Subject: Outdoor robot platform for colleges, framework tender

We buy for the state technical colleges and agricultural research stations. They need a six-wheeled, radio-controlled robot platform that carries instruments over lawns, stubble and gravel, and that students can build on. We expect to order 300 a year. Colleges repair their own equipment, so worn parts must be replaceable one by one with ordinary hand tools.

It must carry 11 kg, reach 1.5 m/s on the level, and run 45 minutes on a charge at a mean draw of 160 W. Fully loaded, it must turn on the spot and climb a 25° grass bank for a minute. We want 40 mm clear underneath. It will drop off kerbs (allow 3 g), cross thorns, and work from 0 to 35 °C in wet grass; a shower on the way home must not ruin it. If the radio link fails, it must stop within half a second. One switch, reached from outside, must cut both sides' drive.

Ready to run, it has to fit our store boxes, 550 x 420 x 220 mm inside, and weigh at most 9 kg with its battery. No outside aerial, please: they snap off.

The colleges already own 20 V, 6 Ah slide-on tool batteries: 120 x 75 x 67 mm, 0.6 kg, with a slide 48 mm wide and contacts 28 mm apart. Changing one must need no tools. Their accessories use M4 screws on 16 and 32 mm squares of 4 mm holes round a 14 mm bore. We want such places on top, at both ends and upright on both flanks, with those on top and at the ends closed against dirt when unused.

The tender ceiling will be about €1,800 each without battery, tooling included. We assume you are a typical maker in this trade: machining, welding, sheet work, routing and printing at hand, and foundries, extruders, moulders, platers and board assemblers on call.

# The design

**1. What the ground asks of the drive**

I size everything at the brief's limits: 9 kg plus 11 kg, so 20 kg or 196 N.

- Climb: 196 N x sin 25° is 83 N. With 9 N for rolling and a 72 mm wheel radius, that is 92 x 0.072 / 2 = 3.3 N m a side.
- Turning on the spot: with friction of 0.8 and an equal load on each wheel, the four end wheels resist with 0.8 x 131 N x 0.1675 m = 17.5 N m. Over a 324 mm track, that asks 3.9 N m a side.
- Kerb: 3 g on the two middle wheels alone is 294 N a wheel.
- Speed: 1.5 m/s on 144 mm wheels is 199 rpm.

**2. Two motors, not six**

A motor in each wheel's line needs no chains. But four more gearmotors of 0.45 kg add 1.8 kg and save only about 0.65 kg of chain drive and axles. With a mount, cooler and guard of some 0.22 kg for each, 8.2 kg becomes 10.2 kg, over the limit. The middle pair would also lie where the battery must go.

So each side has one 36 mm planetary gearmotor, whose shaft is the axle of an end wheel. I specify 230 rpm without load, 2.4 N m at 4 A, and a 10 A limit that gives 6 N m. The climb then takes 5.5 A a motor.

A gearmotor is 94 mm long and the bay 174 mm wide, so two can't lie end to end. The right one lies at the front and the left one at the rear. The middle stays free for the pack and a large hatch.

**3. Carrying the torque along each side**

One long chain over three sprockets would barely touch the middle one. Two equal chains a side wrap every sprocket by half: motor to middle axle, and middle axle to far axle.

- The chain is 05B-1, 8 mm pitch, on ten teeth. If the far wheels have all the grip, it pulls 6 N m / 12.9 mm = 460 N, about a tenth of its 4.4 kN breaking load.
- The axles stand 167.5 mm apart: 21 pitches less 0.5 mm, which leaves about 1 mm of spare chain.
- Each lower run passes over an acetal shoe, which keeps it off the belly and takes up about half of that spare. A screw under the belly raises the shoe as the chain wears.
- The middle axles lie 2 mm lower than the others. They then carry more of the load, and the end wheels scrub less in a turn.

**4. Axles held twice, with the bay left open**

Through-axles would cut the battery bay in two. Stub axles need two supports each, so an inner wall stands 27 mm inside each side plate. The chains run between them, apart from the pack and the boards.

The wheel's middle lies 37.5 mm outside the outer bearing, and the bearings are 36 mm apart. The outer one therefore takes 294 x 73.5 / 36 = 600 N. An F6901 carries 1,450 N static. An aluminium sleeve fits its round bore to the hexagon axle.

The axle bends by 294 N x 37.5 mm = 11 N m. At about 36 mm³, that is 300 MPa, so the 303 stainless bar must be cold-drawn; annealed bar would yield. Two 5 mm dowels a side line up motor plate, inner wall and side plate.

**5. A hull without hull tooling, open to radio**

A moulded tub needs a large tool, which 300 a year can't repay under the price ceiling. Folded aluminium needs none, but a closed metal box screens an aerial inside it. I choose 6 mm ABS sheet, routed flat. Screws cut their own threads in the plates' edges, and two tenons place each inner wall in the belly.

The end axles lie 74 mm up, so that the 37 mm motor can clears the belly by 0.5 mm. The belly's underside is then 49 mm up.

**6. Wheels that thorns can't stop**

Air tyres puncture. Solid rubber of this size weighs nearly half a kilogram a wheel. The tyre is therefore a honeycomb: two staggered rings of 16 cells, cured on to a rim of glass-filled nylon. At 1,800 wheels a year, moulds pay. Four M4 screws hold each wheel to a hub that clamps on the axle.

**7. Heat out, dirt kept out**

Each motor loses an estimated 25 W at its rating, inside a plastic box. Vents or a fan would bring in dust and wet grass. Instead, each motor lies on thermal putty in an aluminium saddle, which reaches through the belly to a 2 mm plate in the open air. I estimate 50 K over the outside. At 35 °C the plate could near 85 °C and burn a lifting hand, so a guard of 3 mm acetal covers it, with slots 5 mm wide that let air in and keep fingers out; ABS could soften there. The belly is ABS too, touches the same plate and holds its screws; whether it stays firm is to be tested. The guard takes just over 1 mm of ground clearance and hinders the cooling; the temperature is to be tested with the guard on. Its own face is only some 5 K cooler than the plate, so it can near 80 °C. Plastic burns more slowly than metal, but after a long run hands must stay off the guard until a test shows that it can be held. Larger cooling plates, their size still to be worked out, must spare both belly and hands before release. Both controllers share one aluminium angle. Drains in the belly let water out, and the board assembler coats the boards with acrylic lacquer, their sockets masked.

**8. Battery, switch and wiring**

The pack lies on its side: 75 mm fits the 84 mm room. It slides forward on to a dock on the left inner wall, whose flared rails guide it in. Two quarter-turn latches free the hatch.

Both controllers together can draw 20 A, too much for the 6 A contact of a stop button. The button therefore switches only the coil of a 30 A relay, behind a 25 A fuse. It is a latching mushroom with a 40 mm head, since a small rocker is hard to hit in a hurry. Over the left chains the open hatch would lean over it, so it stands in the deck behind the hatch, 68 mm from the nearest tyre.

The left motor's leads run in clips along the right wall. The button's leads run in clips above the left chains and cross under the deck; they pull off by hand through the hatch, before the deck is lifted.

**9. Places for accessories**

There are eight ports in the deck, one in the hatch and three in each end, all with snap-in shields. Upright tabs and front ears on the side plates carry four more. Nobody can reach a nut over the chain rooms, so the six deck ports there have tapped plates beneath.

**Making**

- Routed ABS: hull plates, hatch, latches, stops, pull. Routed acetal: cooler guards.
- Moulded: rims, tyres, hinge knuckles, shields, controller covers.
- Laser-cut: motor, hub, nut and cooling plates, dock blades; also bent: heat sink.
- Turned: hubs, sleeves, spacers, axle ends. Milled: saddles, shoes.
- Printed in PA12: the dock, whose undercut rails would need a costly mould.
- From a board assembler: the controller boards, coated.
- Bought: gearmotors, bearings, chains, sprockets, receiver, stop button, relay, fuse, plugs, fasteners.

**Assembly and service**

1. Fit bearings, motors, axles, sprockets and electrics to the inner walls.
2. Fit shoes and fuse holder to the belly, then stand the walls in it.
3. Lay and close the chains. Add end plates, side plates, then the coolers and their guards from below.
4. Plug the leads, the stop button's too, fit the deck with its hatch and button, then sleeves, hubs and wheels. The pack goes in last.

A wheel comes off with four screws. Chains are set from below, but the deck must come off to wax them.

**Check against the brief**

- Box: met, 488 x 376 x 192 mm in 550 x 420 x 220 mm.
- Mass: to be weighed again with the brakes. The pieces as drawn add up to about 8.2 kg. Brakes, larger cooling plates and any heavier pack must share the other 0.8 kg.
- 11 kg payload: deck stiffness to be tested.
- 1.5 m/s: 1.73 m/s without load at 20 V, but 1.56 m/s at 18 V; loaded speed to be tested.
- 45 minutes: probably missed, to be tested. 20 V x 6 Ah is 120 Wh, exactly 160 W for 0.75 h. If the pack's real mean is 18 V, as with five cells of 3.6 V, it lasts 40 minutes. Packs of 120 / 18 = 6.7 Ah would only just do, with nothing left for cold or age. Could the colleges use 8 Ah, which gives 8 x 18 / 160 = 0.9 h, or 54 minutes? Their size and weight must then be checked.
- Climb and turning: 3.3 and 3.9 N m against 6 N m. Motor heat and the gearbox's short-time rating are to be tested. The bank also takes friction of at least tan 25° = 0.47, which wet grass may not give; the tread must change if it slips there.
- 40 mm clear: 44 mm under the guards, unloaded and level. The end wheels hang 2 mm higher, so the hull can tip by about that much; tilt and tyre squash under load must together stay within the 4 mm to spare; this is to be tested.
- 3 g: to be tested. The outer bearings hold; the inner ones (306 N), the gearbox's and the yield strength of axles and motor shafts are to be confirmed with the suppliers.
- Thorns: met, there is no air to lose.
- 0 to 35 °C: missed in summer sun, otherwise to be tested. The chains lose their remaining slack when the hull is some 20 K warmer than at assembly, which summer sun can exceed. The axles must stand closer, by an amount to be worked out for a sunlit hull; the upper runs then sag on to the shoes, and the wear there is to be tested.
- Shower: to be tested; the hull drains but isn't rain-tight. If pack or receiver get wet, the hatch's 0.6 mm gap needs a seal.
- Radio loss: missed on the bank, to be tested on the level; the controller firmware, which is to brake after 0.2 s, is still to be written. Motor braking can't hold the platform on the 25° bank, nor work with the stop button pressed: each motor also needs a spring-applied brake, out of the 0.8 kg still free. Its torque, room and supply are to be worked out. Down that bank, friction of 0.8 slows it by only 9.81 x (0.8 x cos 25° - sin 25°) = 3 m/s², or 0.9 m/s in the 0.3 s that remain, so the firmware is to hold the descent to 0.8 m/s. Wet grass may grip less, and the receiver's own delay before its pulse stops comes off the 0.3 s. Both must be measured, and the 0.2 s and the descent speed cut to suit. On the level, 1.73 m/s takes friction of 1.73 / (0.3 x 9.81) = 0.59. The hand transmitter isn't part of this design; it must be bought to match the receiver.
- One switch: met. The stop button cuts both sides' drive, and stands clear of the wheels and of the open hatch. Accessories must leave it free.
- No outside aerial, accessory places, shields: met. But only the six deck places over the chain rooms have threads; the others need loose nuts, some of them set with the deck off. The front tyres also cover most of the ears' outer faces, so accessories go on the inner ones.
- Pack change: met without tools; the fit is to be tried on the colleges' packs.
- Hand-tool repair: missed for the tyre, which is bonded to its rim and replaced with it. May tyre and rim be one spare part? The other wearing parts come off with hand tools, though threads cut in ABS wear with repeated use; metal inserts for the deck's screws are to be worked out.
- Price: not costed; that must be done against the €1,800, moulds and brakes included, before I release it. Routed plates, two motors and trade drive parts serve it.

The model that follows doesn't have the brakes, the new axle spacing, the larger cooling plates and the metal inserts yet. I won't release it for building until they are in it.

design.py (build123d, millimetres) builds the pieces and their assembly, and ends with product, the parts list, where each made piece names the folder of its shop programs. Its other words: bodies: what moves as one, the first standing still; joins: how the copies of a body hold; joints: a tree, each at 0 in the pose drawn; after: joints that move first; holds_by: the pair that keeps a setting, or hand, or load; stops: copies that meet at the end of a range; couples: gears, screws, belts and cables; rolls: how it runs on the floor; cables: drawn only; order: each copy with the way it comes from, and how far; show: about six seconds of the product at work; along: threaded on before the wire is fixed; carries: the load of its use; yearly: how many are made in a year; spec: the ratings, loads, sizes and flows of such a product; drives: what moves each axis; tools: tool points with their payload; tolerances: datums, sizes and fits that matter, by piece. Part 1 of 3:

FILE: design.py
"""Six-wheeled all-terrain robot platform: a hull of routed ABS on six airless tyres, steered by skidding.

The front lies toward -x and the left side toward -y. Each side has one gearmotor, whose shaft is the axle
of an end wheel, and two roller chains that run between the inner wall and the side plate, each over a shoe
that is set from below.
"""
import functools
import math

from build123d import *


LEFT, RIGHT = -1, 1
SIDES = (LEFT, RIGHT)
BOTH = (-1, 1)
ON_BASE = (Align.CENTER, Align.CENTER, Align.MIN)
HANGING = (Align.CENTER, Align.CENTER, Align.MAX)

# Threads
M3, M3_CLEAR = 3, 3.4
M4, M4_CLEAR, M4_DRILL = 4, 4.5, 3.3
WASHER_D, WASHER_BORE, WASHER_T = 9, 4.3, 0.5  # DIN 137 wave washer, M4, drawn flat

# Hull
SHEET = 6
ROOM = 84  # between belly and deck
MID_Z = 97
FLOOR_Z = MID_Z - ROOM / 2
BELLY_Z = FLOOR_Z - SHEET
CEILING_Z = MID_Z + ROOM / 2
DECK_Z = CEILING_Z + SHEET
SIDE_Y, WALL_Y, END_X = 123, 90, 197  # middles of side plates, inner walls and end plates
BAY_Y = WALL_Y - SHEET / 2
CORNER_R = 1.6  # inside corners are left round by the cutter
BLEND_R, TIP_R = 2, 4

# Deck and belly
DECK_HALF_L, DECK_HALF_W = 204, 130
LOBE_X, LOBE_Y, LOBE_CLIP = 208.5, 111, 3.5  # the lobes at the corners
END_NOTCH = 24  # half width

# Side plates: half widths, and heights over MID_Z
TAB_ROOT, TAB_TIP, TAB_TOP, TAB_R, TAB_PORT = 31.4, 27, 95, 3, 71.5
EAR_ROOT = LOBE_X + CORNER_R
EAR_LAND, EAR_TIP, EAR_HALF_H, EAR_PORT = 2, 248, 29, 224
TAIL_LAND, TAIL_X, TAIL_FALL = 1, 216, 2.5

# Plate joints: each screw starts in a slot in the edge of the next plate, and cuts its own thread
SLOT_W, SLOT_L = 2, 5
SLOT_SINK, PILOT_D, PILOT_DEEP = 4, 2.3, 8.6  # the slot's depth in the sheet, and the hole drilled on from it
PLATE_SCREW_D, PLATE_SCREW_L, PLATE_HOLE = 3, 14, 3.6
PLATE_HEAD_D, PLATE_HEAD_H = 10.5, 2.6
WALL_SCREWS_X = (-128, -44, 44, 128)
SIDE_SCREWS_X = (-END_X, *WALL_SCREWS_X, END_X)
END_SCREWS_Y = (-WALL_Y, -38, 38, WALL_Y)
CORNER_SCREW = 30  # over and under MID_Z
TENON_X, TENON_L, TENON_H, TENON_LEAD_IN = 86, 24, 2.5, 0.6  # two under each inner wall
TENON_RELIEF, MORTISE_DEEP, MORTISE_PLAY = (4, 2), 3, (0.1, 0.3)  # play along and across
DOWEL_D, DOWEL_L, DOWEL_TIGHT, DOWEL_FREE = 5, 40, 4.95, 5.05  # they set motor plate, inner wall and side plate to each other

PORT_BORE, PORT_HOLE, PORT_INNER, PORT_OUTER = 14, 4, 16, 32
DECK_PORT_X, DECK_PORT_Y, END_PORT_Y = 168, 96, 72
DECK_PORTS = [(i * DECK_PORT_X, j * DECK_PORT_Y) for i in (-1, 0, 1) for j in (-1, 0, 1) if i or j]
END_PORTS = [(j * END_PORT_Y, 0) for j in (-1, 0, 1)]
PORT_RELIEF, PORT_RELIEF_DEEP = 22, 8  # room for nut plates and screw ends in the top of the inner walls
NUT_ROOM, NUT_ROOM_DEEP = 12, 10  # notches in the ends of the inner walls, behind the end ports
SIDE_PORTS = [(x, y) for x, y in DECK_PORTS if y]  # they lie over the chain rooms, and so have tapped nut plates
NUT_PLATE, NUT_PLATE_T, NUT_PLATE_BORE, NUT_PLATE_SCREW = 40, 4, 16, 14
SUNK_HEAD_D, SINK_D = 6.72, 6.9  # ISO 10642 M3, under the shields

# Port shields
SHIELD, SHIELD_R, SHIELD_H = 40, 3.5, 2.6
SHIELD_SKIRT, SHIELD_BEVEL = 1.3, 58
SHIELD_PANEL, SHIELD_SINK = 34.4, 0.7
PLUG_D, PLUG_L, PLUG_WALL, PLUG_BEAD = 13.9, 8, 1.4, 0.4  # the plug behind a shield
SHIELD_PIN_D, SHIELD_PIN_BORE, SHIELD_PIN_L = 3.7, 1.8, 4

# Hatch
OPENING_L, OPENING_W, OPENING_CLIP = 284, 144, 6
HATCH_GAP = 0.6
HATCH_OPEN = 139  # the hatch then leans on the left tab
KNUCKLE_PITCH, KNUCKLE_W, KNUCKLE_REACH, KNUCKLE_HOLE = 8, 7.7, 8, 4.2
KNUCKLE_R, KNUCKLE_LIFT = 4, 0.2  # the barrel clears the sheet
HINGE_X, HINGE_Y, HINGE_Z = 104, -OPENING_W / 2, DECK_Z + KNUCKLE_R
LATCH_Y, LATCH_L, LATCH_W = 80, 25, 12
STOP_W, STOP_LEDGE, STOP_PLAY = 24, 6, 0.5
PULL_Y, PULL_L, PULL_H, PULL_CLIP, PULL_SCREW = 58.5, 40, 12, 5.5, 12

# Axles: cold-drawn 8 mm rounded hexagon, 7 across the flats; they are cut from plain hexagon bar
WHEELBASE = 167.5  # 21 pitches of chain less 0.5 of slack, which the ABS takes up when it is hot
CENTRE_DROP = 2  # the middle axles lie lower, so that it turns easily; the tyres give under load, but are drawn round
TYRE_R, TYRE_W, WHEEL_Y = 72, 52, 162
AXLE_D, AXLE_AF, HEX_BORE, AXLE_CHAMFER = 8, 7, 7.1, 0.7
AXLE_L, AXLE_TAP_DEEP, AXLE_DRILL_DEEP = 88, 8, 11
CLIP_GROOVE_D, CLIP_GROOVE_W, CLIP_T = 6, 0.75, 0.7  # DIN 6799 size 6
BEARING_D, BEARING_W, BEARING_INNER_D = 14, 5, 10.4  # in the inner walls
BEARING_FLANGE_D, BEARING_FLANGE_T = 15.6, 1
WHEEL_BEARING_BORE, WHEEL_BEARING_D, WHEEL_BEARING_W, WHEEL_BEARING_INNER_D = 12, 24, 6, 15.8  # F6901 in the side plates
WHEEL_FLANGE_D, WHEEL_FLANGE_T = 26.5, 1.5
SEAT_PRESS, SEAT_CHAMFER = 0.08, 0.3  # press fit for the bearings, whose flanges a sleeve or an E-clip keeps seated
SEAT_D, WHEEL_SEAT_D = BEARING_D - SEAT_PRESS, WHEEL_BEARING_D - SEAT_PRESS
SLEEVE_D, SLEEVE_JOURNAL, SLEEVE_CHAMFER, SLEEVE_RELIEF = 15, 11.98, 0.4, (1, 0.3)  # a sleeve takes each hexagon in its wheel bearing
SPACER_D, SPACER_BORE, SHORT_SPACER_L, LONG_SPACER_L = 10, 8.2, 6, 15

# Tyre
RIM_R, CARCASS_R, CROWN = 43.5, 68.5, 2.5
CELLS, CELL_R = 16, 2.8
CELL_DRAFT = 0.75  # the cells narrow toward the middle
OUTER_CELL = [(52.7, 0), (57.4, 10), (63.3, 11)]  # half a cell: (from the axis, across)
INNER_CELL = [(57.3, 0), (51.6, 8.9), (45.8, 7.7)]
TREAD_REPEATS = 6
LUG_DRAFT, LUG_SINK = 15, 1.4
CAP_H, CAP_DRAFT = 0.9, 30
# Lugs: (height, outline, outline of the raised cap), as (round the tyre, across it)
CENTRE_LUGS = [
    (2.4, [(-2.8, 28), (-8.4, 20.5), (0, 16.5), (8.4, 20.5), (2.8, 28)], None),
    (3.5, [(0, -0.5), (5.4, 3), (0, 10.5), (-5.4, 3)], None),
    (2.2, [(-3, -10.4), (3, -10.4), (3, -3.6), (-3, -3.6)], None),
    (2.4, [(-7.6, -28), (7.6, -28), (8.4, -20), (4.6, -14.4), (-4.6, -14.4), (-8.4, -20)],
     [(-2.5, -24), (2.5, -24), (6.6, -19.8), (3.8, -15.8), (-3.8, -15.8), (-6.6, -19.8)]),
]
PAIRED_LUGS = [
    (3.3, [(9.6, 19), (6, 10.4), (0.2, 18.2), (6.6, 22.8)], None),
    (3.5, [(0.4, -11.8), (11.8, -5.8), (7.6, -0.2), (0.4, -3.9)], None),
    (2.4, [(7.2, 28), (22, 9), (29.2, 12.8), (17.6, 28)], [(14.2, 24), (13.3, 23), (22.4, 11), (27, 13.4), (21.8, 20.6)]),
]
BAR_LUG = (2.6, [(10.3, 4), (23.3, -12), (27.4, -4), (14.4, 12)], [(12, 4), (21.6, 1), (14.7, 9.6)])
KEY_W, KEY_L, KEY_H = 4, 16, 1  # keys on the rim, under the tyre's webs

# Rim
RIM_WALL, RIM_FLANGE, RIM_DRAFT, POCKET_DRAFT, RIM_LEAD_IN = 3, 3, 0.5, 0.6, 0.5
WEB_FACE, WEB_T, DISH_R, MOUTH_R = 9.5, 4, 24, 33
SPOKES = 8
CHANNEL = [(23, 6.1), (33.6, 3.9)]  # half of the hollow in a spoke: (from the axis, across)
SPOKE_BACK = [(36.1, 3.4), (40.1, 2.7)]  # half of the core behind it
WINDOW = [(33.5, 0), (33.9, 3.4), (35.6, 5.6), (34.4, 8.7), (25.3, 2.4)]
WINDOW_CORE = [(40.2, 0), (39.8, 5.8), (38.4, 11.5), (25, 2.4)]
WEB_RECESS = [(15, 2.6), (20.6, 3.8)]
SPOKE_RECESS = [(26.5, 2.8), (32, 2.1)]
RECESS_DEEP = 0.8
RIM_HOLES, RIM_HOLE, RIM_HOLE_R = 16, 3.3, 38.2
WEB_HOLE = 4.3
WEB_HOLES = ((PORT_INNER, WEB_HOLE), (PORT_OUTER, PORT_HOLE))
WEB_BACK, FLANGE_BACK, BETWEEN = WEB_FACE - WEB_T, TYRE_W / 2 - RIM_FLANGE, 180 / SPOKES
DISH = [(0, WEB_FACE), (DISH_R, WEB_FACE), (MOUTH_R, TYRE_W / 2)]
BARREL_BORE = [(RIM_R - RIM_WALL + 0.3, -TYRE_W / 2), (RIM_R - RIM_WALL - 0.1, WEB_BACK), (0, WEB_BACK)]
# Pockets: (half outline, corner radius, from, to, turned by)
BACK_POCKETS = [(WINDOW_CORE, 1, WEB_BACK, FLANGE_BACK, BETWEEN), (WINDOW, 1.3, FLANGE_BACK, TYRE_W / 2, BETWEEN), (SPOKE_BACK, 0.8, WEB_BACK, FLANGE_BACK, 0)]
FRONT_POCKETS = [(CHANNEL, 0.6, TYRE_W / 2, WEB_FACE, 0), (WEB_RECESS, 0.8, WEB_FACE, WEB_FACE - RECESS_DEEP, BETWEEN),
                 (SPOKE_RECESS, 0.8, WEB_FACE, WEB_FACE - RECESS_DEEP, 0)]

# Hub
HUB_D, HUB_PLATE_T, HUB_PLATE_SLOT = 32, 2.5, 4.7
HUB_PILOT_D, HUB_PILOT_L, HUB_CHAMFER = 13.8, 3.5, 0.5
HUB_FLANGE, COLLAR_D, COLLAR_L, HUB_LEAD_IN = 13, 23, 12, 8.4
HUB_TAP_DEEP, HUB_DRILL_DEEP = 8.8, 10.5
CLAMP_SLIT, RELIEF_W, RELIEF_LAND, RELIEF_TO = 2, 2, 0.5, -4.5
STRAP_Y, STRAP_L = -7.5, 8  # the cross slot that leaves a thin strap for the jaw to hinge on
PINCH_Y, PINCH_Z, PINCH_SEAT, PINCH_BORE = 7.4, -20.2, 4, 6  # an M3 screw, tightened to 0.7 N m
HUB_Y = WHEEL_Y + WEB_BACK  # where the rim seats on the hub
AXLE_END_Y = HUB_Y + HUB_PILOT_L
OUTER_SEAT_Y = SIDE_Y + SHEET / 2
SLEEVE_Y = OUTER_SEAT_Y + WHEEL_FLANGE_T  # where the sleeve's shoulder bears on the inner ring
SLEEVE_L = HUB_Y - HUB_FLANGE - COLLAR_L - SLEEVE_Y
CLIP_Y = BAY_Y - BEARING_FLANGE_T

# Gearmotors: the right one at the front, the left one at the rear
GEARBOX_D, GEARBOX_L, CAN_D, CAN_L = 36, 37, 37, 57
GEARBOX_SEAMS = (9, 33)  # of front cover, ring gear and motor flange
BOSS_D, BOSS_H, MOTOR_TAP_DEEP, JOURNAL_L = 13.95, 2, 7.5, 12
FLUX_RING_FROM, FLUX_RING_L, CAN_VENT_Z = 14, 36, 8  # from the can's far end
MOTOR_TAG, MOTOR_TAG_W, MOTOR_TAG_L = 12, 3.8, 6

# Motor plates, screwed on from the bay; places are from the motor's axis, x toward the hull's near end
MOTOR_PLATE, MOTOR_PLATE_T, MOTOR_PLATE_R = [(-33, -18), (16.5, -18), (16.5, 29), (-33, 29)], 3, 3
MOTOR_PLATE_SCREWS, DOWELS = [(-26, -11), (-26, 8), (-8, 23)], [(-26, 23), (10.5, 23)]
SHAFT_WAY, HEAD_ROOM, HEAD_ROOM_DEEP = 16, 26, 2.7  # in the wall: the motor swings out through the one, the other takes its screws' heads
MOTOR_Y = BAY_Y - MOTOR_PLATE_T

# Cooling: each gearmotor lies in a saddle that reaches through the belly to a plate in the open air
SADDLE_W, SADDLE_H, SADDLE_L, SADDLE_Y, CRADLE_R = 30, 10, 74, 41, 20.2
SADDLE_SCREWS, SADDLE_WINDOW = [(10, 25), (-10, -25)], (34, 82)
PUTTY_T, PUTTY_ARC = 2.5, 80
COOLER_T, COOLER_FROM, COOLER_TO, COOLER_W, COOLER_R = 2, 72, 190, 164, 8  # places are those of the front plate, turned to +x
COOLER_SCREWS = [(82, 74), (82, -74), (140, -74), (182, 14), (182, 74)]
GUARD_T, GUARD_HOLE, GUARD_BORE, GUARD_SINK = 3, 4, 7.5, 1.8  # wide holes, since the guard grows more than the plate when hot
GUARD_SLOT, GUARD_PITCH, GUARD_KEEP = (24, 5), (27, 8), (16, 8)  # slots nearer than this to a screw are left out
DRAIN_D, BAY_DRAIN_X = 4.5, 50

# Chain drive, ISO 606 size 05B-1; the belly leaves room for ten teeth
PITCH, ROLLER_D, PIN_D = 8, 5, 2.3
CHAIN_INSIDE, INNER_LINK_W, OUTER_LINK_W, CHAIN_W = 3, 4.8, 6.4, 8.6
LINK_H, LINK_T = 7.1, 0.75
JOINER, JOINER_PLAY = 3.1, 0.9  # the connecting link's clip stands out beyond the pins, toward the middle of the chain room
TEETH, TOOTH_W, TOOTH_TIP_W, TOOTH_GAP = 10, 2.8, 1.4, 8.2
SPROCKET_D, SPROCKET_HUB_D, SPROCKET_L = 29, 16, 9
PITCH_R = PITCH / 2 / math.sin(math.pi / TEETH)
SPROCKET_ROOM = (CLIP_Y + BEARING_W, SLEEVE_Y - WHEEL_BEARING_W)  # between an axle's two bearings
INNER_CHAIN_Y = SPROCKET_ROOM[0] + SHORT_SPACER_L + TOOTH_W / 2
OUTER_CHAIN_Y = SPROCKET_ROOM[1] - SHORT_SPACER_L - TOOTH_W / 2
SET_SCREW_Z, SET_SCREW_L = 4.6, 4
CHAIN_ROOM_Y, CHAIN_ROOM_W = (SIDE_Y + WALL_Y) / 2, SIDE_Y - WALL_Y - SHEET
SPROCKET_RELIEF, BELLY_RELIEF_DEEP, RELIEF_R = (112, 24), 2.5, 4  # pockets in the belly, where the chains run lowest

# Chain shoes: each lifts a lower run off the belly. New, it takes up half of the chain's 1 mm of slack, and leaves the rest
# for a hot hull; its screw raises it by 13 more, which takes up 1 % of wear
SHOE_L, SHOE_W, SHOE_LIFT = 48, CHAIN_ROOM_W - 0.4, 1
SHOE_R, SHOE_CROWN, SHOE_SLOT, SHOE_BAR = 100, 6.6, 9.5, 4
SHOE_SLOT_DEEP = CHAIN_ROOM_Y + SHOE_W / 2 - (OUTER_CHAIN_Y - CHAIN_W / 2 - JOINER - JOINER_PLAY)  # the clip passes through the slot
SHOE_SCREW, SHOE_BORE, SHOE_BORE_DEEP, DRILL_POINT = 5, 10, 4.4, 118  # the screw stands off the middle, beside the chain

# Battery and dock, on the left inner wall; their x runs the way the pack slides on
PACK_X, PACK_Z = -27, 96
PACK_W, PACK_TOP, CELLS_H = 75, 79, 42
PACK_NOSE, PACK_HEEL = [(60, 27, 3), (55, 29, 2), (55, PACK_W / 2, 3)], [(-47, PACK_W / 2, 3), (-49, 30, 2), (-60, 29, 3)]  # corners of its plan
PACK_LID_X, PACK_LID, PACK_BUTTON, PACK_RIB_PITCH = -4, (108, 56), (6, 26, 9), 8
PACK_PANEL, PACK_PANEL_X, PACK_PANEL_DEEP = (74, 30), 12, 0.5  # the sunk panel in each flank
SLIDE_W, SLIDE_NECK, SLIDE_T, SLIDE_PLAY = 48, 41, 5, 0.3
SLIDE_FROM, SLIDE_TO, RAIL_FROM = -55, 30, -20
DOCK_FROM, DOCK_TO, DOCK_W, DOCK_R = -51, 50, 55, 2.5
DOCK_BASE, DOCK_SKIN, DOCK_ROOF, DOCK_NOTCH = 12, 1.8, 2.6, 20
DOCK_TOP = DOCK_BASE + 2 * SLIDE_T
MOUTH_L, MOUTH_FLARE, MOUTH_LIP, SLIDE_NOSE = 16, 4.5, 2.4, 1.5  # the rails' mouth picks the pack up from the belly
DOCK_SCREWS = [(x, y) for x in (-30, 14) for y in (-9, 9)]
DOCK_BOSS, DOCK_BORE, DOCK_SEAT = 10.5, 6.5, 6
CATCH_X, CATCH_L, CATCH_W, CATCH_H = -44, 6, 20, 3
BLOCK_L, BLADE_Y, BLADE_L, BLADE_FOOT, BLADE_PLAY = 8, 14, 12, 11.5, 0.25
TAB_W, BLADE_T, TAB_L = 6.3, 0.8, 9  # DIN 46244 push-on tab
TAB_HOLE, RECEPTACLE_L, RECEPTACLE_GAP, PIP_Z, BARREL_D = 1.6, 15, 1, 4, 4.8
BLOCK_FROM = SLIDE_TO + SLIDE_PLAY
BLADE_Z = DOCK_BASE + SLIDE_T
BLADE_FROM, BLADE_TO = BLOCK_FROM - BLADE_L, BLOCK_FROM + BLOCK_L + TAB_L

# Stop button: a latching mushroom in the deck, behind the hatch
MUSHROOM_X, MUSHROOM_Y, MUSHROOM_HOLE = DECK_PORT_X, 48, 22.4
MUSHROOM_D, MUSHROOM_THREAD_L, MUSHROOM_BODY_D, MUSHROOM_DEPTH = 22, 14, 20, 36  # thread M22 x 1.5; the depth is from the deck's top
MUSHROOM_COLLAR_D, MUSHROOM_HEAD_D, MUSHROOM_H = 29, 40, 26
MUSHROOM_NUT_D, MUSHROOM_NUT_T = 28, 4
MUSHROOM_KNEES = (24, 27)  # y where its two leads drop from under the deck
SWITCH_TAB_W, SWITCH_TAB_L, SWITCH_TABS, SWITCH_GAP = 4.8, 7.5, [(4, 0), (-4, 0)], 0.5

# Motor controllers and receiver, on the right inner wall
CONTROLLERS_X, CONTROLLER_Z = (-104, -46), 96
BOARD_L, BOARD_W, BOARD_T, BOARD_R = 52, 40, 1.6, 2
BOARD_HOLE, BOARD_SPACER_D, BOARD_LIFT = 3.2, 6, 3
BOARD_SCREWS = [(i * 22, j * 16) for i in BOTH for j in BOTH]
BOARD_TOP, LEAD_L = BOARD_LIFT + BOARD_T, BOARD_T + 1.2
SUPPLY_SOCKET, MOTOR_SOCKET, SIGNAL_SOCKET = (0, 15), (0, -15), (21, 3)
COVER_L, COVER_W, COVER_H, COVER_R = 57, 45, 10, 3  # low, so that fingers reach the plugs
CAPACITOR, HOOD_D, HOOD_H = (-15.5, 5.8), 15, 20  # the hood over the bulk capacitor
COVER_WALL, COVER_LIFT, COVER_BOSS, BOSS_ROOT_R, SOCKET_PLAY = 1.6, 0.5, 6, 0.6, 1
COVER_VENTS_X, COVER_VENT = (-4, 0, 4, 8, 12), (14, 1.8)
STATUS_LED, LED_WINDOW = (13.5, -13), 5
SINK_L, SINK_H, SINK_FOOT, SINK_T, SINK_LIFT, SINK_R = 116, 63, 45, 2, 0.5, 3  # the angle that cools both boards
SINK_X, CONTROLLER_Y = sum(CONTROLLERS_X) / 2, BAY_Y - SINK_T
BOARD_PAD, BOARD_PAD_AT = (38, 20, 3.5), (-4, -1)  # under bridge and regulator
RECEIVER_X, RECEIVER_Z, RECEIVER_SIZE = 36, 99, (40, 32, 13)
RECEIVER_SCREW, RECEIVER_SOCKETS, SERVO_PITCH = (-14, 20), 7, 4
SERVO_PLUG, SERVO_SUNK = (14, 2.5, 7.6), 5

# Plugs: Amass XT30, and JST XH with three ways
XT30_L, XT30_W, XT30_H, XT30_GRIP = 10.2, 5.2, 10, 8
XT30_PITCH, XT30_HOLE, XT30_WALL, XT30_DEEP = 5, 1.8, 0.6, 5.5
XH_L, XH_W, XH_H, XH_GRIP = 9.9, 5.8, 7, 3
XH_PITCH, XH_HOLE, XH_WALL, XH_FLOOR = 2.5, 0.95, 0.8, 2
PLUG_GRIP = 0.02  # a side, of a plug in its socket
INLINE_PLUGS, LOOM_Z = [(-161, 51), (-151, 54)], 112
SPARE_PLUG, SPARE_ANGLE = (-116, 24), 42

# Fuse, relay, distribution block, clips and cable ways
RELAY_X, RELAY_Z, RELAY_W, RELAY_H = -118, 90, 28, 28  # z is the face that its tabs hang from
RELAY_SCREW_UP, RELAY_EAR_W, RELAY_HOLE, RELAY_TAB_L = 37, 14, 5.2, 11
RELAY_TABS = {30: ((9.9, 0), 90), 87: ((-8, 0), 0), 85: ((0, -8.4), 90), 86: ((0, 8.4), 90)}  # ISO 7588 mini relay: place and angle
RELAY_GAP = RELAY_TAB_L - TAB_L + RECEPTACLE_GAP
FUSE_BODY, FUSE_BLADE, FUSE_PITCH = (19.1, 5.1, 12), (5.2, 0.65, 6.5), 9.3  # ISO 8820-3 type C
HOLDER_X, HOLDER_Y, HOLDER_SIZE = -103.5, -40, (24, 12, 20)  # on the belly, under the open hatch
HOLDER_EAR, HOLDER_EAR_T = 10.5, 2.5
SPLIT_X, SPLIT_Z, SPLIT_SIZE = -166, LOOM_Z, (36, 20, 14)  # its upper row is minus, its lower plus
SPLIT_EAR, SPLIT_PITCH = 14.5, 7
EAR_W, EAR_T = 7.5, 2  # screw ears of the bought cases
CLAMP_D, CLAMP_W, CLAMP_BAND = 4.2, 10, 1
CLAMP_REACH, CLAMP_END, CLAMP_LIFT = 8, 12.5, CLAMP_D / 2 + CLAMP_BAND
CLAMP_RUNS = {LEFT: ((-90, 10, 110), 112), RIGHT: ((14, 110), 60)}  # places along each wall, and height
CABLE_WAYS = {LEFT: [(-140, 112, 14, 14), (MUSHROOM_X, 112, 14, 14)], RIGHT: [(-156, LOOM_Z, 26, 16), (-75, 126, 26, 12)]}  # x, z, length, height
CABLE_WAY_R = 5

WHEELS = [(side, x) for side in SIDES for x in (-WHEELBASE, 0, WHEELBASE)]
MOTOR_WHEELS = [(side, -side * WHEELBASE) for side in SIDES]
AXLE_WHEELS = [wheel for wheel in WHEELS if wheel not in MOTOR_WHEELS]
FAR_WHEELS = [(side, -x) for side, x in MOTOR_WHEELS]
CHAIN_RUNS = [(side, x, y) for side, motor_x in MOTOR_WHEELS for x, y in ((motor_x, OUTER_CHAIN_Y), (-motor_x, INNER_CHAIN_Y))]  # x: its end axle


def axle_z(x):
    return TYRE_R + (CENTRE_DROP if x else 0)


def square(size):
    return [(i * size / 2, j * size / 2) for i in BOTH for j in BOTH]


def mirrored(half):
    """A whole outline from its half above the x axis."""
    return half + [(x, -y, *rest) for x, y, *rest in half[::-1] if y]


def quartered(quarter):
    """A whole outline from its first quarter."""
    return mirrored(quarter + [(-x, y, r) for x, y, r in quarter[::-1]])


def rounded(corners, radius=0):
    """A sketch of a polygon; a corner is (x, y), or (x, y, its own radius)."""
    with BuildSketch() as outline:
        Polygon(*[corner[:2] for corner in corners], align=None)
        for x, y, *own in corners:
            if size := own[0] if own else radius:
                fillet(outline.vertices().sort_by_distance((x, y, 0))[0], size)
    return outline.sketch


def port_pattern(centres):
    with BuildSketch() as ports:
        with Locations(*centres):
            Circle(PORT_BORE / 2)
            with Locations(*square(PORT_INNER), *square(PORT_OUTER)):
                Circle(PORT_HOLE / 2)
    return ports.sketch


def screw_slots(mouths):
    """Slots and pilot holes that run in from an edge; a mouth is (x, y, angle of the slot)."""
    with BuildPart() as slots:
        with BuildSketch(Plane.XY.offset(SHEET)):
            with Locations(*[Location((x, y), angle) for x, y, angle in mouths]):
                SlotOverall(2 * SLOT_L, SLOT_W)
        extrude(amount=-SLOT_SINK)
        with Locations(*[Location((x, y, SHEET / 2), angle) for x, y, angle in mouths]):
            Cylinder(PILOT_D / 2, 2 * PILOT_DEEP, rotation=(0, 90, 0))
    return slots.part


def circles(centres, d):
    with BuildSketch() as holes:
        with Locations(*centres):
            Circle(d / 2)
    return holes.sketch


def hexagon(across, turn=90):
    with BuildSketch() as section:
        RegularPolygon(across / 2, 6, major_radius=False, rotation=turn)
    return section.sketch


def round_edges(part, radius, z):
    return [e for e in part.edges().filter_by(GeomType.CIRCLE) if abs(e.radius - radius) < 0.01 and abs(e.arc_center.Z - z) < 0.01]


# ---------------------------------------------------------------- hull plates

LID_SCREWS = ([(x, s * SIDE_Y) for s in SIDES for x in SIDE_SCREWS_X] + [(x, s * WALL_Y) for s in SIDES for x in WALL_SCREWS_X]
              + [(s * END_X, y) for s in BOTH for y in END_SCREWS_Y])
DECK_KNUCKLES = [(s * HINGE_X, HINGE_Y - KNUCKLE_REACH) for s in BOTH]
HATCH_KNUCKLES = [(s * HINGE_X + k * KNUCKLE_PITCH, HINGE_Y + KNUCKLE_REACH) for s in BOTH for k in BOTH]
LATCHES = [(s * HINGE_X, LATCH_Y) for s in BOTH]
PULL_SCREWS = [(s * PULL_SCREW, PULL_Y) for s in BOTH]
NUT_PLATE_SCREWS = [(x + s * NUT_PLATE_SCREW, y) for x, y in SIDE_PORTS for s in BOTH]
SEATS = [(x, axle_z(x) - MID_Z) for side, x in WHEELS if side == LEFT]
WALL_MOTOR, *WALL_SEATS = SEATS  # on each inner wall the motor lies toward its own -x


def round_motor(points, way):
    """Points of the motor plate, on a hull plate whose motor lies toward x = way."""
    return [(way * (WHEELBASE + x), WALL_MOTOR[1] + y) for x, y in points]


def lid_outline():
    """The outline that deck and belly share."""
    flush, notch = END_X + SHEET / 2, TAB_ROOT + CORNER_R
    step, lobe = DECK_HALF_L - flush, LOBE_X - DECK_HALF_L
    return rounded(quartered([
        (flush, END_NOTCH, BLEND_R), (DECK_HALF_L, END_NOTCH + step, 0), (DECK_HALF_L, LOBE_Y, BLEND_R), (LOBE_X, LOBE_Y + lobe, 0),
        (LOBE_X, DECK_HALF_W - LOBE_CLIP, 0), (LOBE_X - LOBE_CLIP, DECK_HALF_W, 0), (notch + LOBE_CLIP, DECK_HALF_W, 0),
        (notch, DECK_HALF_W - LOBE_CLIP, 0), (notch, SIDE_Y - SHEET / 2, CORNER_R)]))


def hatch_outline(gap):
    x, y, clip = OPENING_L / 2 - gap, OPENING_W / 2 - gap, OPENING_CLIP - gap / 2
    return rounded(quartered([(x, y - clip, TIP_R), (x - clip, y, TIP_R)]))


def make_deck():
    with BuildPart() as deck:
        with BuildSketch():
            add(lid_outline())
            add(hatch_outline(0), mode=Mode.SUBTRACT)
            add(port_pattern(DECK_PORTS), mode=Mode.SUBTRACT)
            with Locations((MUSHROOM_X, MUSHROOM_Y)):
                Circle(MUSHROOM_HOLE / 2, mode=Mode.SUBTRACT)
        extrude(amount=SHEET)
        for centres, d in ((LID_SCREWS, PLATE_HOLE), (LATCHES, M4_CLEAR), (DECK_KNUCKLES, M4)):
            extrude(circles(centres, d), SHEET, mode=Mode.SUBTRACT)
        with Locations(*[(x, y, SHEET) for x, y in NUT_PLATE_SCREWS]):
            CounterSinkHole(M3_CLEAR / 2, SINK_D / 2, counter_sink_angle=90)
    return deck.part


BELLY_RELIEFS = [(0, side * CHAIN_ROOM_Y, *SPROCKET_RELIEF) for side in SIDES]
MORTISES = [(s * TENON_X, side * WALL_Y) for side in SIDES for s in BOTH]
SHOES = [(x / 2, side * CHAIN_ROOM_Y, side * (1 if y > CHAIN_ROOM_Y else -1)) for side, x, y in CHAIN_RUNS]  # place, and the way that it opens
SHOE_SCREWS = [(x, y - way * SHOE_SCREW) for x, y, way in SHOES]
DRAINS = [(s * BAY_DRAIN_X, 0) for s in BOTH] + [(0, side * CHAIN_ROOM_Y) for side in SIDES]
COOLER_TAPS = [(-side * x, -side * y) for side in SIDES for x, y in COOLER_SCREWS]
HOLDER_TAPS = [(HOLDER_X, HOLDER_Y + s * HOLDER_EAR) for s in BOTH]


def mortise():
    """Its corners are bored out, for the tenon's square ones."""
    length, width = TENON_L + MORTISE_PLAY[0], SHEET + MORTISE_PLAY[1]
    with BuildSketch() as outline:
        Rectangle(length, width)
        with GridLocations(length - CORNER_R, width - CORNER_R, 2, 2):
            Circle(CORNER_R)
    return outline.sketch


def make_belly():
    with BuildPart() as belly:
        with BuildSketch():
            add(lid_outline())
            with Locations(*[(x, side * SADDLE_Y) for side, x in MOTOR_WHEELS]):
                RectangleRounded(*SADDLE_WINDOW, CABLE_WAY_R, mode=Mode.SUBTRACT)
        extrude(amount=SHEET)
        for centres, d in ((LID_SCREWS, PLATE_HOLE), (SHOE_SCREWS, M4_CLEAR), (DRAINS, DRAIN_D), (COOLER_TAPS + HOLDER_TAPS, M3)):
            extrude(circles(centres, d), SHEET, mode=Mode.SUBTRACT)
        with BuildSketch(Plane.XY.offset(SHEET)):
            for x, y, length, width in BELLY_RELIEFS:
                with Locations((x, y)):
                    RectangleRounded(length, width, RELIEF_R)
        extrude(amount=-BELLY_RELIEF_DEEP, mode=Mode.SUBTRACT)
        with BuildSketch(Plane.XY.offset(SHEET)):
            with Locations(*MORTISES):
                add(mortise())
        extrude(amount=-MORTISE_DEEP, mode=Mode.SUBTRACT)
    return belly.part


def make_hatch():
    with BuildPart() as hatch:
        extrude(hatch_outline(HATCH_GAP), SHEET)
        extrude(port_pattern([(0, 0)]), SHEET, mode=Mode.SUBTRACT)
        for centres, d in ((PULL_SCREWS, PLATE_HOLE), (HATCH_KNUCKLES, M4)):
            extrude(circles(centres, d), SHEET, mode=Mode.SUBTRACT)
    return hatch.part


def side_plate(dowels):
    seat, edge = ROOM / 2, ROOM / 2 + SHEET
    tail = [(TAIL_X, edge - TAIL_FALL, TIP_R), (EAR_ROOT + TAIL_LAND, edge, 0), (EAR_ROOT, edge, 0), (EAR_ROOT, seat, CORNER_R)]
    ear = [(-EAR_ROOT, seat, CORNER_R), (-EAR_ROOT, edge, 0), (-EAR_ROOT - EAR_LAND, edge, 0), (-EAR_TIP, EAR_HALF_H, TIP_R)]
    tab = [(TAB_ROOT, seat, CORNER_R), (TAB_TIP, TAB_TOP, TAB_R), (-TAB_TIP, TAB_TOP, TAB_R), (-TAB_ROOT, seat, CORNER_R)]
    tongue = [(-TAB_ROOT, -seat, CORNER_R), (-TAB_ROOT, -edge, BLEND_R), (TAB_ROOT, -edge, BLEND_R), (TAB_ROOT, -seat, CORNER_R)]
    with BuildPart() as plate:
        with BuildSketch():
            add(rounded(tail + tab + mirrored(ear) + tongue + mirrored(tail)[len(tail):]))
            add(port_pattern([(0, TAB_PORT), (-EAR_PORT, 0)]), mode=Mode.SUBTRACT)
        extrude(amount=SHEET)
        add(screw_slots([(x, s * seat, 90) for x in SIDE_SCREWS_X for s in BOTH]), mode=Mode.SUBTRACT)
        extrude(circles([(i * END_X, j * CORNER_SCREW) for i in BOTH for j in BOTH], PLATE_HOLE), SHEET, mode=Mode.SUBTRACT)
        extrude(circles(dowels, DOWEL_FREE), SHEET, mode=Mode.SUBTRACT)
        with Locations(*[(x, y, SHEET) for x, y in SEATS]):
            CounterSinkHole(WHEEL_SEAT_D / 2, WHEEL_SEAT_D / 2 + SEAT_CHAMFER, counter_sink_angle=90)
    return plate.part


def make_left_side_plate():
    return side_plate(round_motor(DOWELS, 1))


def make_right_side_plate():
    """The mirror image, with its dowels at the front: the textured face and the seats' lead-ins lie outward."""
    with BuildPart() as plate:
        add(side_plate(round_motor(DOWELS, -1)))
        mirror(about=Plane.YZ, mode=Mode.REPLACE)
    return plate.part


def make_end_plate():
    half = SIDE_Y - SHEET / 2
    with BuildPart() as plate:
        with BuildSketch():
            Rectangle(2 * half, ROOM)
            add(port_pattern(END_PORTS), mode=Mode.SUBTRACT)
        extrude(amount=SHEET)
        add(screw_slots([(y, s * ROOM / 2, 90) for y in END_SCREWS_Y for s in BOTH]), mode=Mode.SUBTRACT)
        add(screw_slots([(i * half, j * CORNER_SCREW, 0) for i in BOTH for j in BOTH]), mode=Mode.SUBTRACT)
        extrude(circles([(s * WALL_Y, -CORNER_SCREW) for s in SIDES], PLATE_HOLE), SHEET, mode=Mode.SUBTRACT)
    return plate.part


# Holes of the inner walls, as (x, z) in the hull, but the motor plate's as they lie on the wall; the tapped ones are M3, two diameters deep, but M4 for the motor plate
DOCK_TAPS = [(PACK_X - x, PACK_Z + y) for x, y in DOCK_SCREWS]
SPLIT_TAPS = [(SPLIT_X, SPLIT_Z + s * SPLIT_EAR) for s in BOTH]
CONTROLLER_TAPS = [(middle + x, CONTROLLER_Z + y) for middle in CONTROLLERS_X for x, y in BOARD_SCREWS]
RECEIVER_TAPS = [(RECEIVER_X + s * RECEIVER_SCREW[0], RECEIVER_Z + s * RECEIVER_SCREW[1]) for s in BOTH]
CLAMP_TAPS = {side: [(x, z + CLAMP_REACH) for x in places] for side, (places, z) in CLAMP_RUNS.items()}
WALL_TAPS = {LEFT: SPLIT_TAPS + DOCK_TAPS + CLAMP_TAPS[LEFT], RIGHT: CONTROLLER_TAPS + RECEIVER_TAPS + CLAMP_TAPS[RIGHT]}
RELAY_SCREW = (RELAY_X, RELAY_Z + RELAY_SCREW_UP)
MOTOR_PLATE_TAPS = round_motor(MOTOR_PLATE_SCREWS, -1)


def on_wall(side, points):
    """Points (x, z) of the hull, as they lie on an inner wall whose bay face is up."""
    return [(side * x, z - MID_Z) for x, z in points]


def tenon():
    """The corners of one tenon, toward +x; a notch at each root takes the cutter's radius."""
    edge, (notch, notch_deep) = -ROOM / 2, TENON_RELIEF
    half = [(TENON_L / 2 - TENON_LEAD_IN, edge - TENON_H, 0), (TENON_L / 2, edge - TENON_H + TENON_LEAD_IN, 0), (TENON_L / 2, edge + notch_deep, CORNER_R),
            (TENON_L / 2 + notch, edge + notch_deep, CORNER_R), (TENON_L / 2 + notch, edge, 0)]
    return [(TENON_X - x, y, r) for x, y, r in half[::-1]] + [(TENON_X + x, y, r) for x, y, r in half]


def inner_wall(side):
    """It parts the bay from a chain room, and carries the motor plate and the inner bearings."""
    half, top, low = END_X - SHEET / 2, ROOM / 2, ROOM / 2 - PORT_RELIEF_DEEP
    shoulder, back = DECK_PORT_X - PORT_RELIEF, half - NUT_ROOM_DEEP
    notches = [(x, s * PORT_OUTER / 2 + way * NUT_ROOM / 2, r) for s in BOTH
               for x, way, r in ((half, -1, 0), (back, -1, TIP_R), (back, 1, TIP_R), (half, 1, 0))]
    end = [*tenon(), (half, -top, 0), *notches, (half, low, 0), (shoulder, low, BLEND_R), (shoulder, top, 0), (PORT_RELIEF, top, 0), (PORT_RELIEF, low, BLEND_R)]
    with BuildPart() as wall:
        with BuildSketch():
            add(rounded(end + [(-x, y, r) for x, y, r in end[::-1]]))
            for x, z, length, height in CABLE_WAYS[side]:
                with Locations(*on_wall(side, [(x, z)])):
                    RectangleRounded(length, height, CABLE_WAY_R, mode=Mode.SUBTRACT)
        extrude(amount=SHEET)
        add(screw_slots([(x, s * top, 90) for x in WALL_SCREWS_X for s in BOTH]), mode=Mode.SUBTRACT)
        add(screw_slots([(s * half, -CORNER_SCREW, 0) for s in BOTH]), mode=Mode.SUBTRACT)
        holes = [(M3, on_wall(side, WALL_TAPS[side])), (M4, MOTOR_PLATE_TAPS), (DOWEL_TIGHT, round_motor(DOWELS, -1)), (SHAFT_WAY, [WALL_MOTOR])]
        for d, centres in holes + ([(M4_CLEAR, on_wall(side, [RELAY_SCREW]))] if side == LEFT else []):
            extrude(circles(centres, d), SHEET, mode=Mode.SUBTRACT)
        with BuildSketch(Plane.XY.offset(SHEET)):
            with Locations(WALL_MOTOR):
                RectangleRounded(HEAD_ROOM, HEAD_ROOM, RELIEF_R)
        extrude(amount=-HEAD_ROOM_DEEP, mode=Mode.SUBTRACT)
        with Locations(*[(x, y, SHEET) for x, y in WALL_SEATS]):
            CounterSinkHole(SEAT_D / 2, SEAT_D / 2 + SEAT_CHAMFER, counter_sink_angle=90)
    return wall.part


def make_left_inner_wall():
    return inner_wall(LEFT)


def make_right_inner_wall():
    return inner_wall(RIGHT)


NUT_PLATE_TAPS = {M4: square(PORT_INNER) + square(PORT_OUTER), M3: [(s * NUT_PLATE_SCREW, 0) for s in BOTH]}


def nut_plate_blank():
    with BuildSketch() as blank:
        RectangleRounded(NUT_PLATE, NUT_PLATE, TIP_R)
        Circle(NUT_PLATE_BORE / 2, mode=Mode.SUBTRACT)
    return blank.sketch


def make_nut_plate():
    """It hangs under a side port, so that a payload is screwed on from above."""
    with BuildPart() as plate:
        extrude(nut_plate_blank(), NUT_PLATE_T)
        for d, centres in NUT_PLATE_TAPS.items():
            extrude(circles(centres, d), NUT_PLATE_T, mode=Mode.SUBTRACT)
    return plate.part


# ---------------------------------------------------------------- motor plate, cooling and chain shoe

def motor_plate_blank():
    with BuildSketch() as blank:
        add(rounded(MOTOR_PLATE, MOTOR_PLATE_R))
        add(circles(MOTOR_PLATE_SCREWS, M4_CLEAR), mode=Mode.SUBTRACT)
        add(circles(square(PORT_INNER), WEB_HOLE), mode=Mode.SUBTRACT)
    return blank.sketch


def make_motor_plate():
    """The gearbox seats on z = 0, with its boss in the bore."""
    with BuildPart() as plate:
        extrude(motor_plate_blank(), MOTOR_PLATE_T)
        for centres, d in (([(0, 0)], PORT_BORE), (DOWELS, DOWEL_FREE)):
            extrude(circles(centres, d), MOTOR_PLATE_T, mode=Mode.SUBTRACT)
    return plate.part


CRADLE_Z = axle_z(WHEELBASE) - BELLY_Z  # the motor's axis, over the saddle's foot

def make_motor_saddle():
    """It stands on z = 0, and the motor lies along y."""
    with BuildPart() as saddle:
        Box(SADDLE_W, SADDLE_L, SADDLE_H, align=ON_BASE)
        with Locations((0, 0, CRADLE_Z)):
            Cylinder(CRADLE_R, SADDLE_L, rotation=(90, 0, 0), mode=Mode.SUBTRACT)
        extrude(circles(SADDLE_SCREWS, M3), SADDLE_H, mode=Mode.SUBTRACT)
    return saddle.part


def make_cooling_plate():
    """As it lies under the rear motor; a hole drains the saddle's window."""
    with BuildPart() as plate:
        with BuildSketch():
            with Locations(((COOLER_FROM + COOLER_TO) / 2, 0)):
                RectangleRounded(COOLER_TO - COOLER_FROM, COOLER_W, COOLER_R)
            add(circles(COOLER_SCREWS, PLATE_HOLE), mode=Mode.SUBTRACT)
            with Locations((WHEELBASE, -SADDLE_Y)):
                add(circles([*SADDLE_SCREWS, (0, (SADDLE_L + SADDLE_WINDOW[1]) / 4)], M3_CLEAR), mode=Mode.SUBTRACT)
        extrude(amount=COOLER_T)
    return plate.part


def make_cooler_guard():
    """It keeps hands off the cooling plate, which lies on its top; blind pockets there take the heads of the saddle's screws."""
    middle, heads = (COOLER_FROM + COOLER_TO) / 2, [(WHEELBASE + x, y - SADDLE_Y) for x, y in SADDLE_SCREWS]
    slots = [(middle + i * GUARD_PITCH[0], j * GUARD_PITCH[1]) for i in (-1.5, -0.5, 0.5, 1.5) for j in range(-9, 10)]
    slots = [(x, y) for x, y in slots if all(abs(x - u) >= GUARD_KEEP[0] or abs(y - v) >= GUARD_KEEP[1] for u, v in COOLER_SCREWS + heads)]
    with BuildPart() as guard:
        with BuildSketch():
            with Locations((middle, 0)):
                RectangleRounded(COOLER_TO - COOLER_FROM, COOLER_W, COOLER_R)
            with Locations(*slots):
                SlotOverall(*GUARD_SLOT, mode=Mode.SUBTRACT)
            add(circles(COOLER_SCREWS, GUARD_HOLE), mode=Mode.SUBTRACT)
        extrude(amount=GUARD_T)
        extrude(circles(COOLER_SCREWS, GUARD_BORE), GUARD_SINK, mode=Mode.SUBTRACT)
        with BuildSketch(Plane.XY.offset(GUARD_T)):
            add(circles(heads, GUARD_BORE))
        extrude(amount=-GUARD_SINK, mode=Mode.SUBTRACT)
    return guard.part


def shoe_band(inner, outer):
    """The shoe's side view between two heights of its crown; the arcs have one centre."""
    with BuildSketch() as band:
        with Locations((0, SHOE_CROWN - SHOE_R)):
            Circle(SHOE_R + outer - SHOE_CROWN)
            if inner:
                Circle(SHOE_R + inner - SHOE_CROWN, mode=Mode.SUBTRACT)
        Rectangle(SHOE_L, SHOE_L, align=(Align.CENTER, Align.MIN), mode=Mode.INTERSECT)
    return band.sketch


SHOE_H = SHOE_CROWN + SHOE_SLOT + SHOE_BAR


def make_chain_shoe():
    """Its underside lies on y = 0, and its slot opens toward +z; the bar over the chain keeps it from cocking between the walls."""
    point = SHOE_BORE / 2 / math.tan(math.radians(DRILL_POINT / 2))
    with BuildPart() as shoe:
        extrude(shoe_band(0, SHOE_H), SHOE_W / 2, both=True)
        with BuildSketch(Plane.XY.offset(SHOE_W / 2)):
            add(shoe_band(SHOE_CROWN, SHOE_CROWN + SHOE_SLOT))
        extrude(amount=-SHOE_SLOT_DEEP, mode=Mode.SUBTRACT)
        with Locations(Location((0, 0, -SHOE_SCREW), (-90, 0, 0))):
            Cylinder(M4 / 2, SHOE_H, align=ON_BASE, mode=Mode.SUBTRACT)
            Cylinder(SHOE_BORE / 2, SHOE_BORE_DEEP, align=ON_BASE, mode=Mode.SUBTRACT)  # room for the lock nut
            with Locations((0, 0, SHOE_BORE_DEEP)):
                Cone(SHOE_BORE / 2, 0, point, align=ON_BASE, mode=Mode.SUBTRACT)
    return shoe.part


# ---------------------------------------------------------------- hatch fittings and shields

def make_hatch_pull():
    end = [(PULL_L / 2, 0, 0), (PULL_L / 2, PULL_H - PULL_CLIP, BLEND_R), (PULL_L / 2 - PULL_CLIP, PULL_H, BLEND_R)]
    with BuildPart() as pull:
        with BuildSketch():
            add(rounded(end + [(-x, y, r) for x, y, r in end[::-1]]))
        extrude(amount=SHEET)
        add(screw_slots([(x, 0, 90) for x, _ in PULL_SCREWS]), mode=Mode.SUBTRACT)
    return pull.part


def make_latch():
    with BuildPart() as latch:
        with BuildSketch():
            Circle(LATCH_L / 2)
            Rectangle(LATCH_W, 2 * LATCH_L, mode=Mode.INTERSECT)
        extrude(amount=SHEET)
        Hole(KNUCKLE_HOLE / 2)
    return latch.part


def make_hatch_stop():
    """Its back edge lies along the inner wall, which keeps it from turning."""
    back, front = BAY_Y - LATCH_Y - STOP_PLAY, OPENING_W / 2 - STOP_LEDGE - LATCH_Y
    with BuildPart() as stop:
        with BuildSketch():
            with Locations((0, (back + front) / 2)):
                RectangleRounded(STOP_W, back - front, BLEND_R)
        extrude(amount=SHEET)
        Hole(KNUCKLE_HOLE / 2)
    return stop.part


def make_hinge_knuckle():
    """The pin runs along x; the lug reaches toward +y and seats on z = -KNUCKLE_R."""
    with BuildPart() as knuckle:
        with BuildSketch(Plane.YZ):
            Circle(KNUCKLE_R - KNUCKLE_LIFT)
            Polygon((0, 0), (0, KNUCKLE_LIFT - KNUCKLE_R), (KNUCKLE_R / 2, -KNUCKLE_R), (2 * KNUCKLE_REACH, -KNUCKLE_R), (2 * KNUCKLE_REACH, 0), align=None)
        extrude(amount=KNUCKLE_W / 2, both=True)
        with BuildSketch():  # the plan, with draft both ways from the pin
            SlotCenterToCenter(2 * KNUCKLE_REACH, KNUCKLE_W, rotation=90)
        extrude(amount=KNUCKLE_R + 1, both=True, taper=1, mode=Mode.INTERSECT)
        Cylinder(KNUCKLE_HOLE / 2, KNUCKLE_W, rotation=(0, 90, 0), mode=Mode.SUBTRACT)
        with Locations((0, KNUCKLE_REACH)):
            Hole(KNUCKLE_HOLE / 2)
    return knuckle.part


def make_port_shield():
    """It lies on z = 0; the plug snaps behind the port's bore, and four pins keep it square."""
    plug, pin, bore = PLUG_D / 2, SHIELD_PIN_D / 2, SHIELD_PIN_BORE / 2
    with BuildPart() as shield:
        with BuildSketch():
            RectangleRounded(SHIELD, SHIELD, SHIELD_R)
        extrude(amount=SHIELD_SKIRT, taper=1)
        extrude(shield.faces().sort_by(Axis.Z)[-1], SHIELD_H - SHIELD_SKIRT, taper=SHIELD_BEVEL)
        with BuildSketch(Plane.XY.offset(SHIELD_H)):
            RectangleRounded(SHIELD_PANEL, SHIELD_PANEL, 0.8)
        extrude(amount=-SHIELD_SINK, taper=10, mode=Mode.SUBTRACT)
        with BuildSketch(Plane.XZ):
            Polygon((plug, 0), (plug - 0.06, -SHEET), (PORT_BORE / 2 + PLUG_BEAD, -SHEET - PLUG_BEAD / 2), (plug - PLUG_BEAD, -PLUG_L),
                    (plug - PLUG_WALL + 0.15, -PLUG_L), (plug - PLUG_WALL, 0), align=None)
        revolve(axis=Axis.Z)
        with Locations(*square(PORT_OUTER)):
            Cone(pin - 0.15, pin, SHIELD_PIN_L, align=HANGING)
            Cone(bore + 0.1, bore, SHIELD_PIN_L, align=HANGING, mode=Mode.SUBTRACT)
    return shield.part


# ---------------------------------------------------------------- wheel: axis along z, outer face toward +z

def rim_drum(inside):
    """Section of the rim's barrel, with draft both ways from its middle, closed by the points inside."""
    end = RIM_R - TYRE_W / 2 * math.tan(math.radians(RIM_DRAFT))
    return [(end, TYRE_W / 2), (RIM_R, 0), (end, -TYRE_W / 2), *inside]


@functools.cache
def rim_keys():
    with BuildPart() as key:
        with BuildSketch():
            with Locations((RIM_R, 0)):
                Rectangle(2 * KEY_H, KEY_W)
        extrude(amount=KEY_L / 2, both=True, taper=1)
    return [key.part.rotate(Axis.Z, k * 360 / CELLS) for k in range(CELLS)]


def rim_pockets(half, radius, start, end, turn):
    """A ring of pockets, one for each spoke, that narrow from start to end."""
    with BuildPart() as pockets:
        with BuildSketch(Plane((0, 0, start), (1, 0, 0), (0, 0, start - end))):
            with PolarLocations(0, SPOKES, turn):
                add(rounded(mirrored(half), radius))
        extrude(amount=-abs(end - start), taper=POCKET_DRAFT)
    return pockets.part


@functools.cache
def make_rim():
    with BuildPart() as rim:
        with BuildSketch(Plane.XZ):
            Polygon(*rim_drum(BARREL_BORE + DISH), align=None)
        revolve(axis=Axis.Z)
        add(rim_keys())
        for pockets in BACK_POCKETS + FRONT_POCKETS:
            add(rim_pockets(*pockets), mode=Mode.SUBTRACT)
        with PolarLocations(RIM_HOLE_R, RIM_HOLES):
            with Locations((0, 0, TYRE_W / 2)):
                Hole(RIM_HOLE / 2, RIM_FLANGE)
        for size, d in WEB_HOLES:
            with PolarLocations(size / math.sqrt(2), SPOKES):
                Cylinder(d / 2, TYRE_W, mode=Mode.SUBTRACT)
        with Locations(Location((0, 0, WEB_BACK), (180, 0, 0))):
            CounterSinkHole(PORT_BORE / 2, PORT_BORE / 2 + RIM_LEAD_IN, counter_sink_angle=90)
    return rim.part


def lug(height, outline, caps):
    """One lug, standing square on the crown under its middle."""
    along, across = (sum(values) / len(outline) for values in zip(*outline))
    radius = CARCASS_R - CROWN * (across / (TYRE_W / 2)) ** 2
    slope = 2 * CROWN * across / (TYRE_W / 2) ** 2
    foot = Plane(origin=(0, radius, across), x_dir=(-1, 0, 0), z_dir=(0, 1, slope))
    flat = lambda points: [((u - along) * radius / TYRE_R, v - across) for u, v in points]
    with BuildPart() as block:
        with BuildSketch(foot.offset(-LUG_SINK)):
            Polygon(*flat(outline), align=None)
        extrude(amount=height + LUG_SINK, taper=LUG_DRAFT)
        for cap in caps:
            with BuildSketch(foot.offset(height)):
                Polygon(*flat(cap), align=None)
            extrude(amount=CAP_H, taper=CAP_DRAFT)
    return block.part.rotate(Axis.Z, math.degrees(along / TYRE_R))


def tread_lugs():
    """The pattern is its own mirror image, and comes again, turned over, after half a repeat."""
    step = math.pi * TYRE_R / TREAD_REPEATS
    height, outline, cap = BAR_LUG
    bar = lug(height, outline, [cap, [(step - u, -v) for u, v in cap]])
    pairs = [lug(height, outline, [cap] if cap else []) for height, outline, cap in PAIRED_LUGS]
    group = [lug(height, outline, [cap] if cap else []) for height, outline, cap in CENTRE_LUGS]
    group += pairs + [one.mirror(Plane.YZ) for one in pairs]
    repeat = group + [one.rotate(Axis.Y, 180).rotate(Axis.Z, 180 / TREAD_REPEATS) for one in group] + [bar, bar.mirror(Plane.YZ)]
    return [one.rotate(Axis.Z, k * 360 / TREAD_REPEATS) for k in range(TREAD_REPEATS) for one in repeat]


@functools.cache
def tyre_blank():
    """Carcass and tread, still solid."""
    face = TYRE_W / 2
    with BuildPart() as blank:
        with BuildSketch(Plane.XZ):
            with BuildLine():
                Polyline((CARCASS_R - CROWN, face), (0, face), (0, -face), (CARCASS_R - CROWN, -face))
                ThreePointArc((CARCASS_R - CROWN, -face), (CARCASS_R, 0), (CARCASS_R - CROWN, face))
            make_face()
        revolve(axis=Axis.Z)
        add(tread_lugs())
        Cylinder(2 * TYRE_R, TYRE_W, mode=Mode.INTERSECT)
    return blank.part


@functools.cache
def tyre_cells():
    """The two rings of cells, from the outer face to the middle."""
    with BuildPart() as cells:
        with BuildSketch(Plane.XY.offset(TYRE_W / 2)):
            for half, turn in ((OUTER_CELL, 0), (INNER_CELL, 180 / CELLS)):
                with PolarLocations(0, CELLS, turn):
                    add(rounded(mirrored(half), CELL_R))
        extrude(amount=-TYRE_W / 2, taper=CELL_DRAFT)
    return cells.part


@functools.cache
def make_tyre():
    with BuildPart() as tyre:
        add(tyre_blank())
        with BuildSketch(Plane.XZ):
            Polygon(*rim_drum([(0, -TYRE_W / 2), (0, TYRE_W / 2)]), align=None)
        revolve(axis=Axis.Z, mode=Mode.SUBTRACT)
        add(rim_keys(), mode=Mode.SUBTRACT)
        add(tyre_cells(), mode=Mode.SUBTRACT)
        add(tyre_cells().mirror(Plane.XY), mode=Mode.SUBTRACT)
    return tyre.part


def make_hub():
    """The rim seats on z = 0; behind the flange, a pinch screw along x draws the collar's free jaw on to the axle."""
    back = -HUB_FLANGE - COLLAR_L
    with BuildPart() as hub:
        Cylinder(HUB_PILOT_D / 2, HUB_PILOT_L, align=ON_BASE)
        Cylinder(HUB_D / 2, HUB_FLANGE, align=HANGING)
        Cylinder(COLLAR_D / 2, -back, align=HANGING)
        chamfer(round_edges(hub, HUB_PILOT_D / 2, HUB_PILOT_L) + round_edges(hub, HUB_D / 2, 0) + round_edges(hub, HUB_D / 2, -HUB_FLANGE)
                + round_edges(hub, COLLAR_D / 2, back), HUB_CHAMFER)
        extrude(hexagon(HEX_BORE, 0), -back, both=True, mode=Mode.SUBTRACT)
        with Locations((0, 0, back)):
            Cone(HUB_LEAD_IN / 2, HUB_LEAD_IN / 2 - 1, 1, align=ON_BASE, mode=Mode.SUBTRACT)
        with Locations(*square(PORT_INNER)):
            Hole(M4 / 2, HUB_TAP_DEEP)
            Hole(M4_DRILL / 2, HUB_DRILL_DEEP)
        with Locations((RELIEF_TO, 0, -HUB_FLANGE - RELIEF_LAND)):
            Box(HUB_D, HUB_D, RELIEF_W, align=(Align.MIN, Align.CENTER, Align.MAX), mode=Mode.SUBTRACT)
        with BuildSketch(Plane.XY.offset(-HUB_FLANGE - RELIEF_LAND)):
            with Locations((0, STRAP_Y)):
                SlotOverall(STRAP_L, CLAMP_SLIT)
                Rectangle(CLAMP_SLIT, HUB_D, align=(Align.CENTER, Align.MIN))
        extrude(amount=-COLLAR_L, mode=Mode.SUBTRACT)
        for d, start in ((M3, -COLLAR_D), (M3_CLEAR, 0), (PINCH_BORE, PINCH_SEAT)):
            with Locations(Location((start, PINCH_Y, PINCH_Z), (0, 90, 0))):
                Cylinder(d / 2, HUB_D, align=ON_BASE, mode=Mode.SUBTRACT)
    return hub.part


def make_hub_plate():
    with BuildPart() as plate:
        with BuildSketch():
            Circle(HUB_D / 2)
            Circle(PORT_BORE / 2, mode=Mode.SUBTRACT)
            add(circles(square(PORT_INNER), WEB_HOLE), mode=Mode.SUBTRACT)
            with PolarLocations(PORT_INNER / math.sqrt(2) + (HUB_PLATE_SLOT - PORT_HOLE) / 2, 4):
                SlotOverall(HUB_PLATE_SLOT, PORT_HOLE, mode=Mode.SUBTRACT)
        extrude(amount=HUB_PLATE_T)
    return plate.part
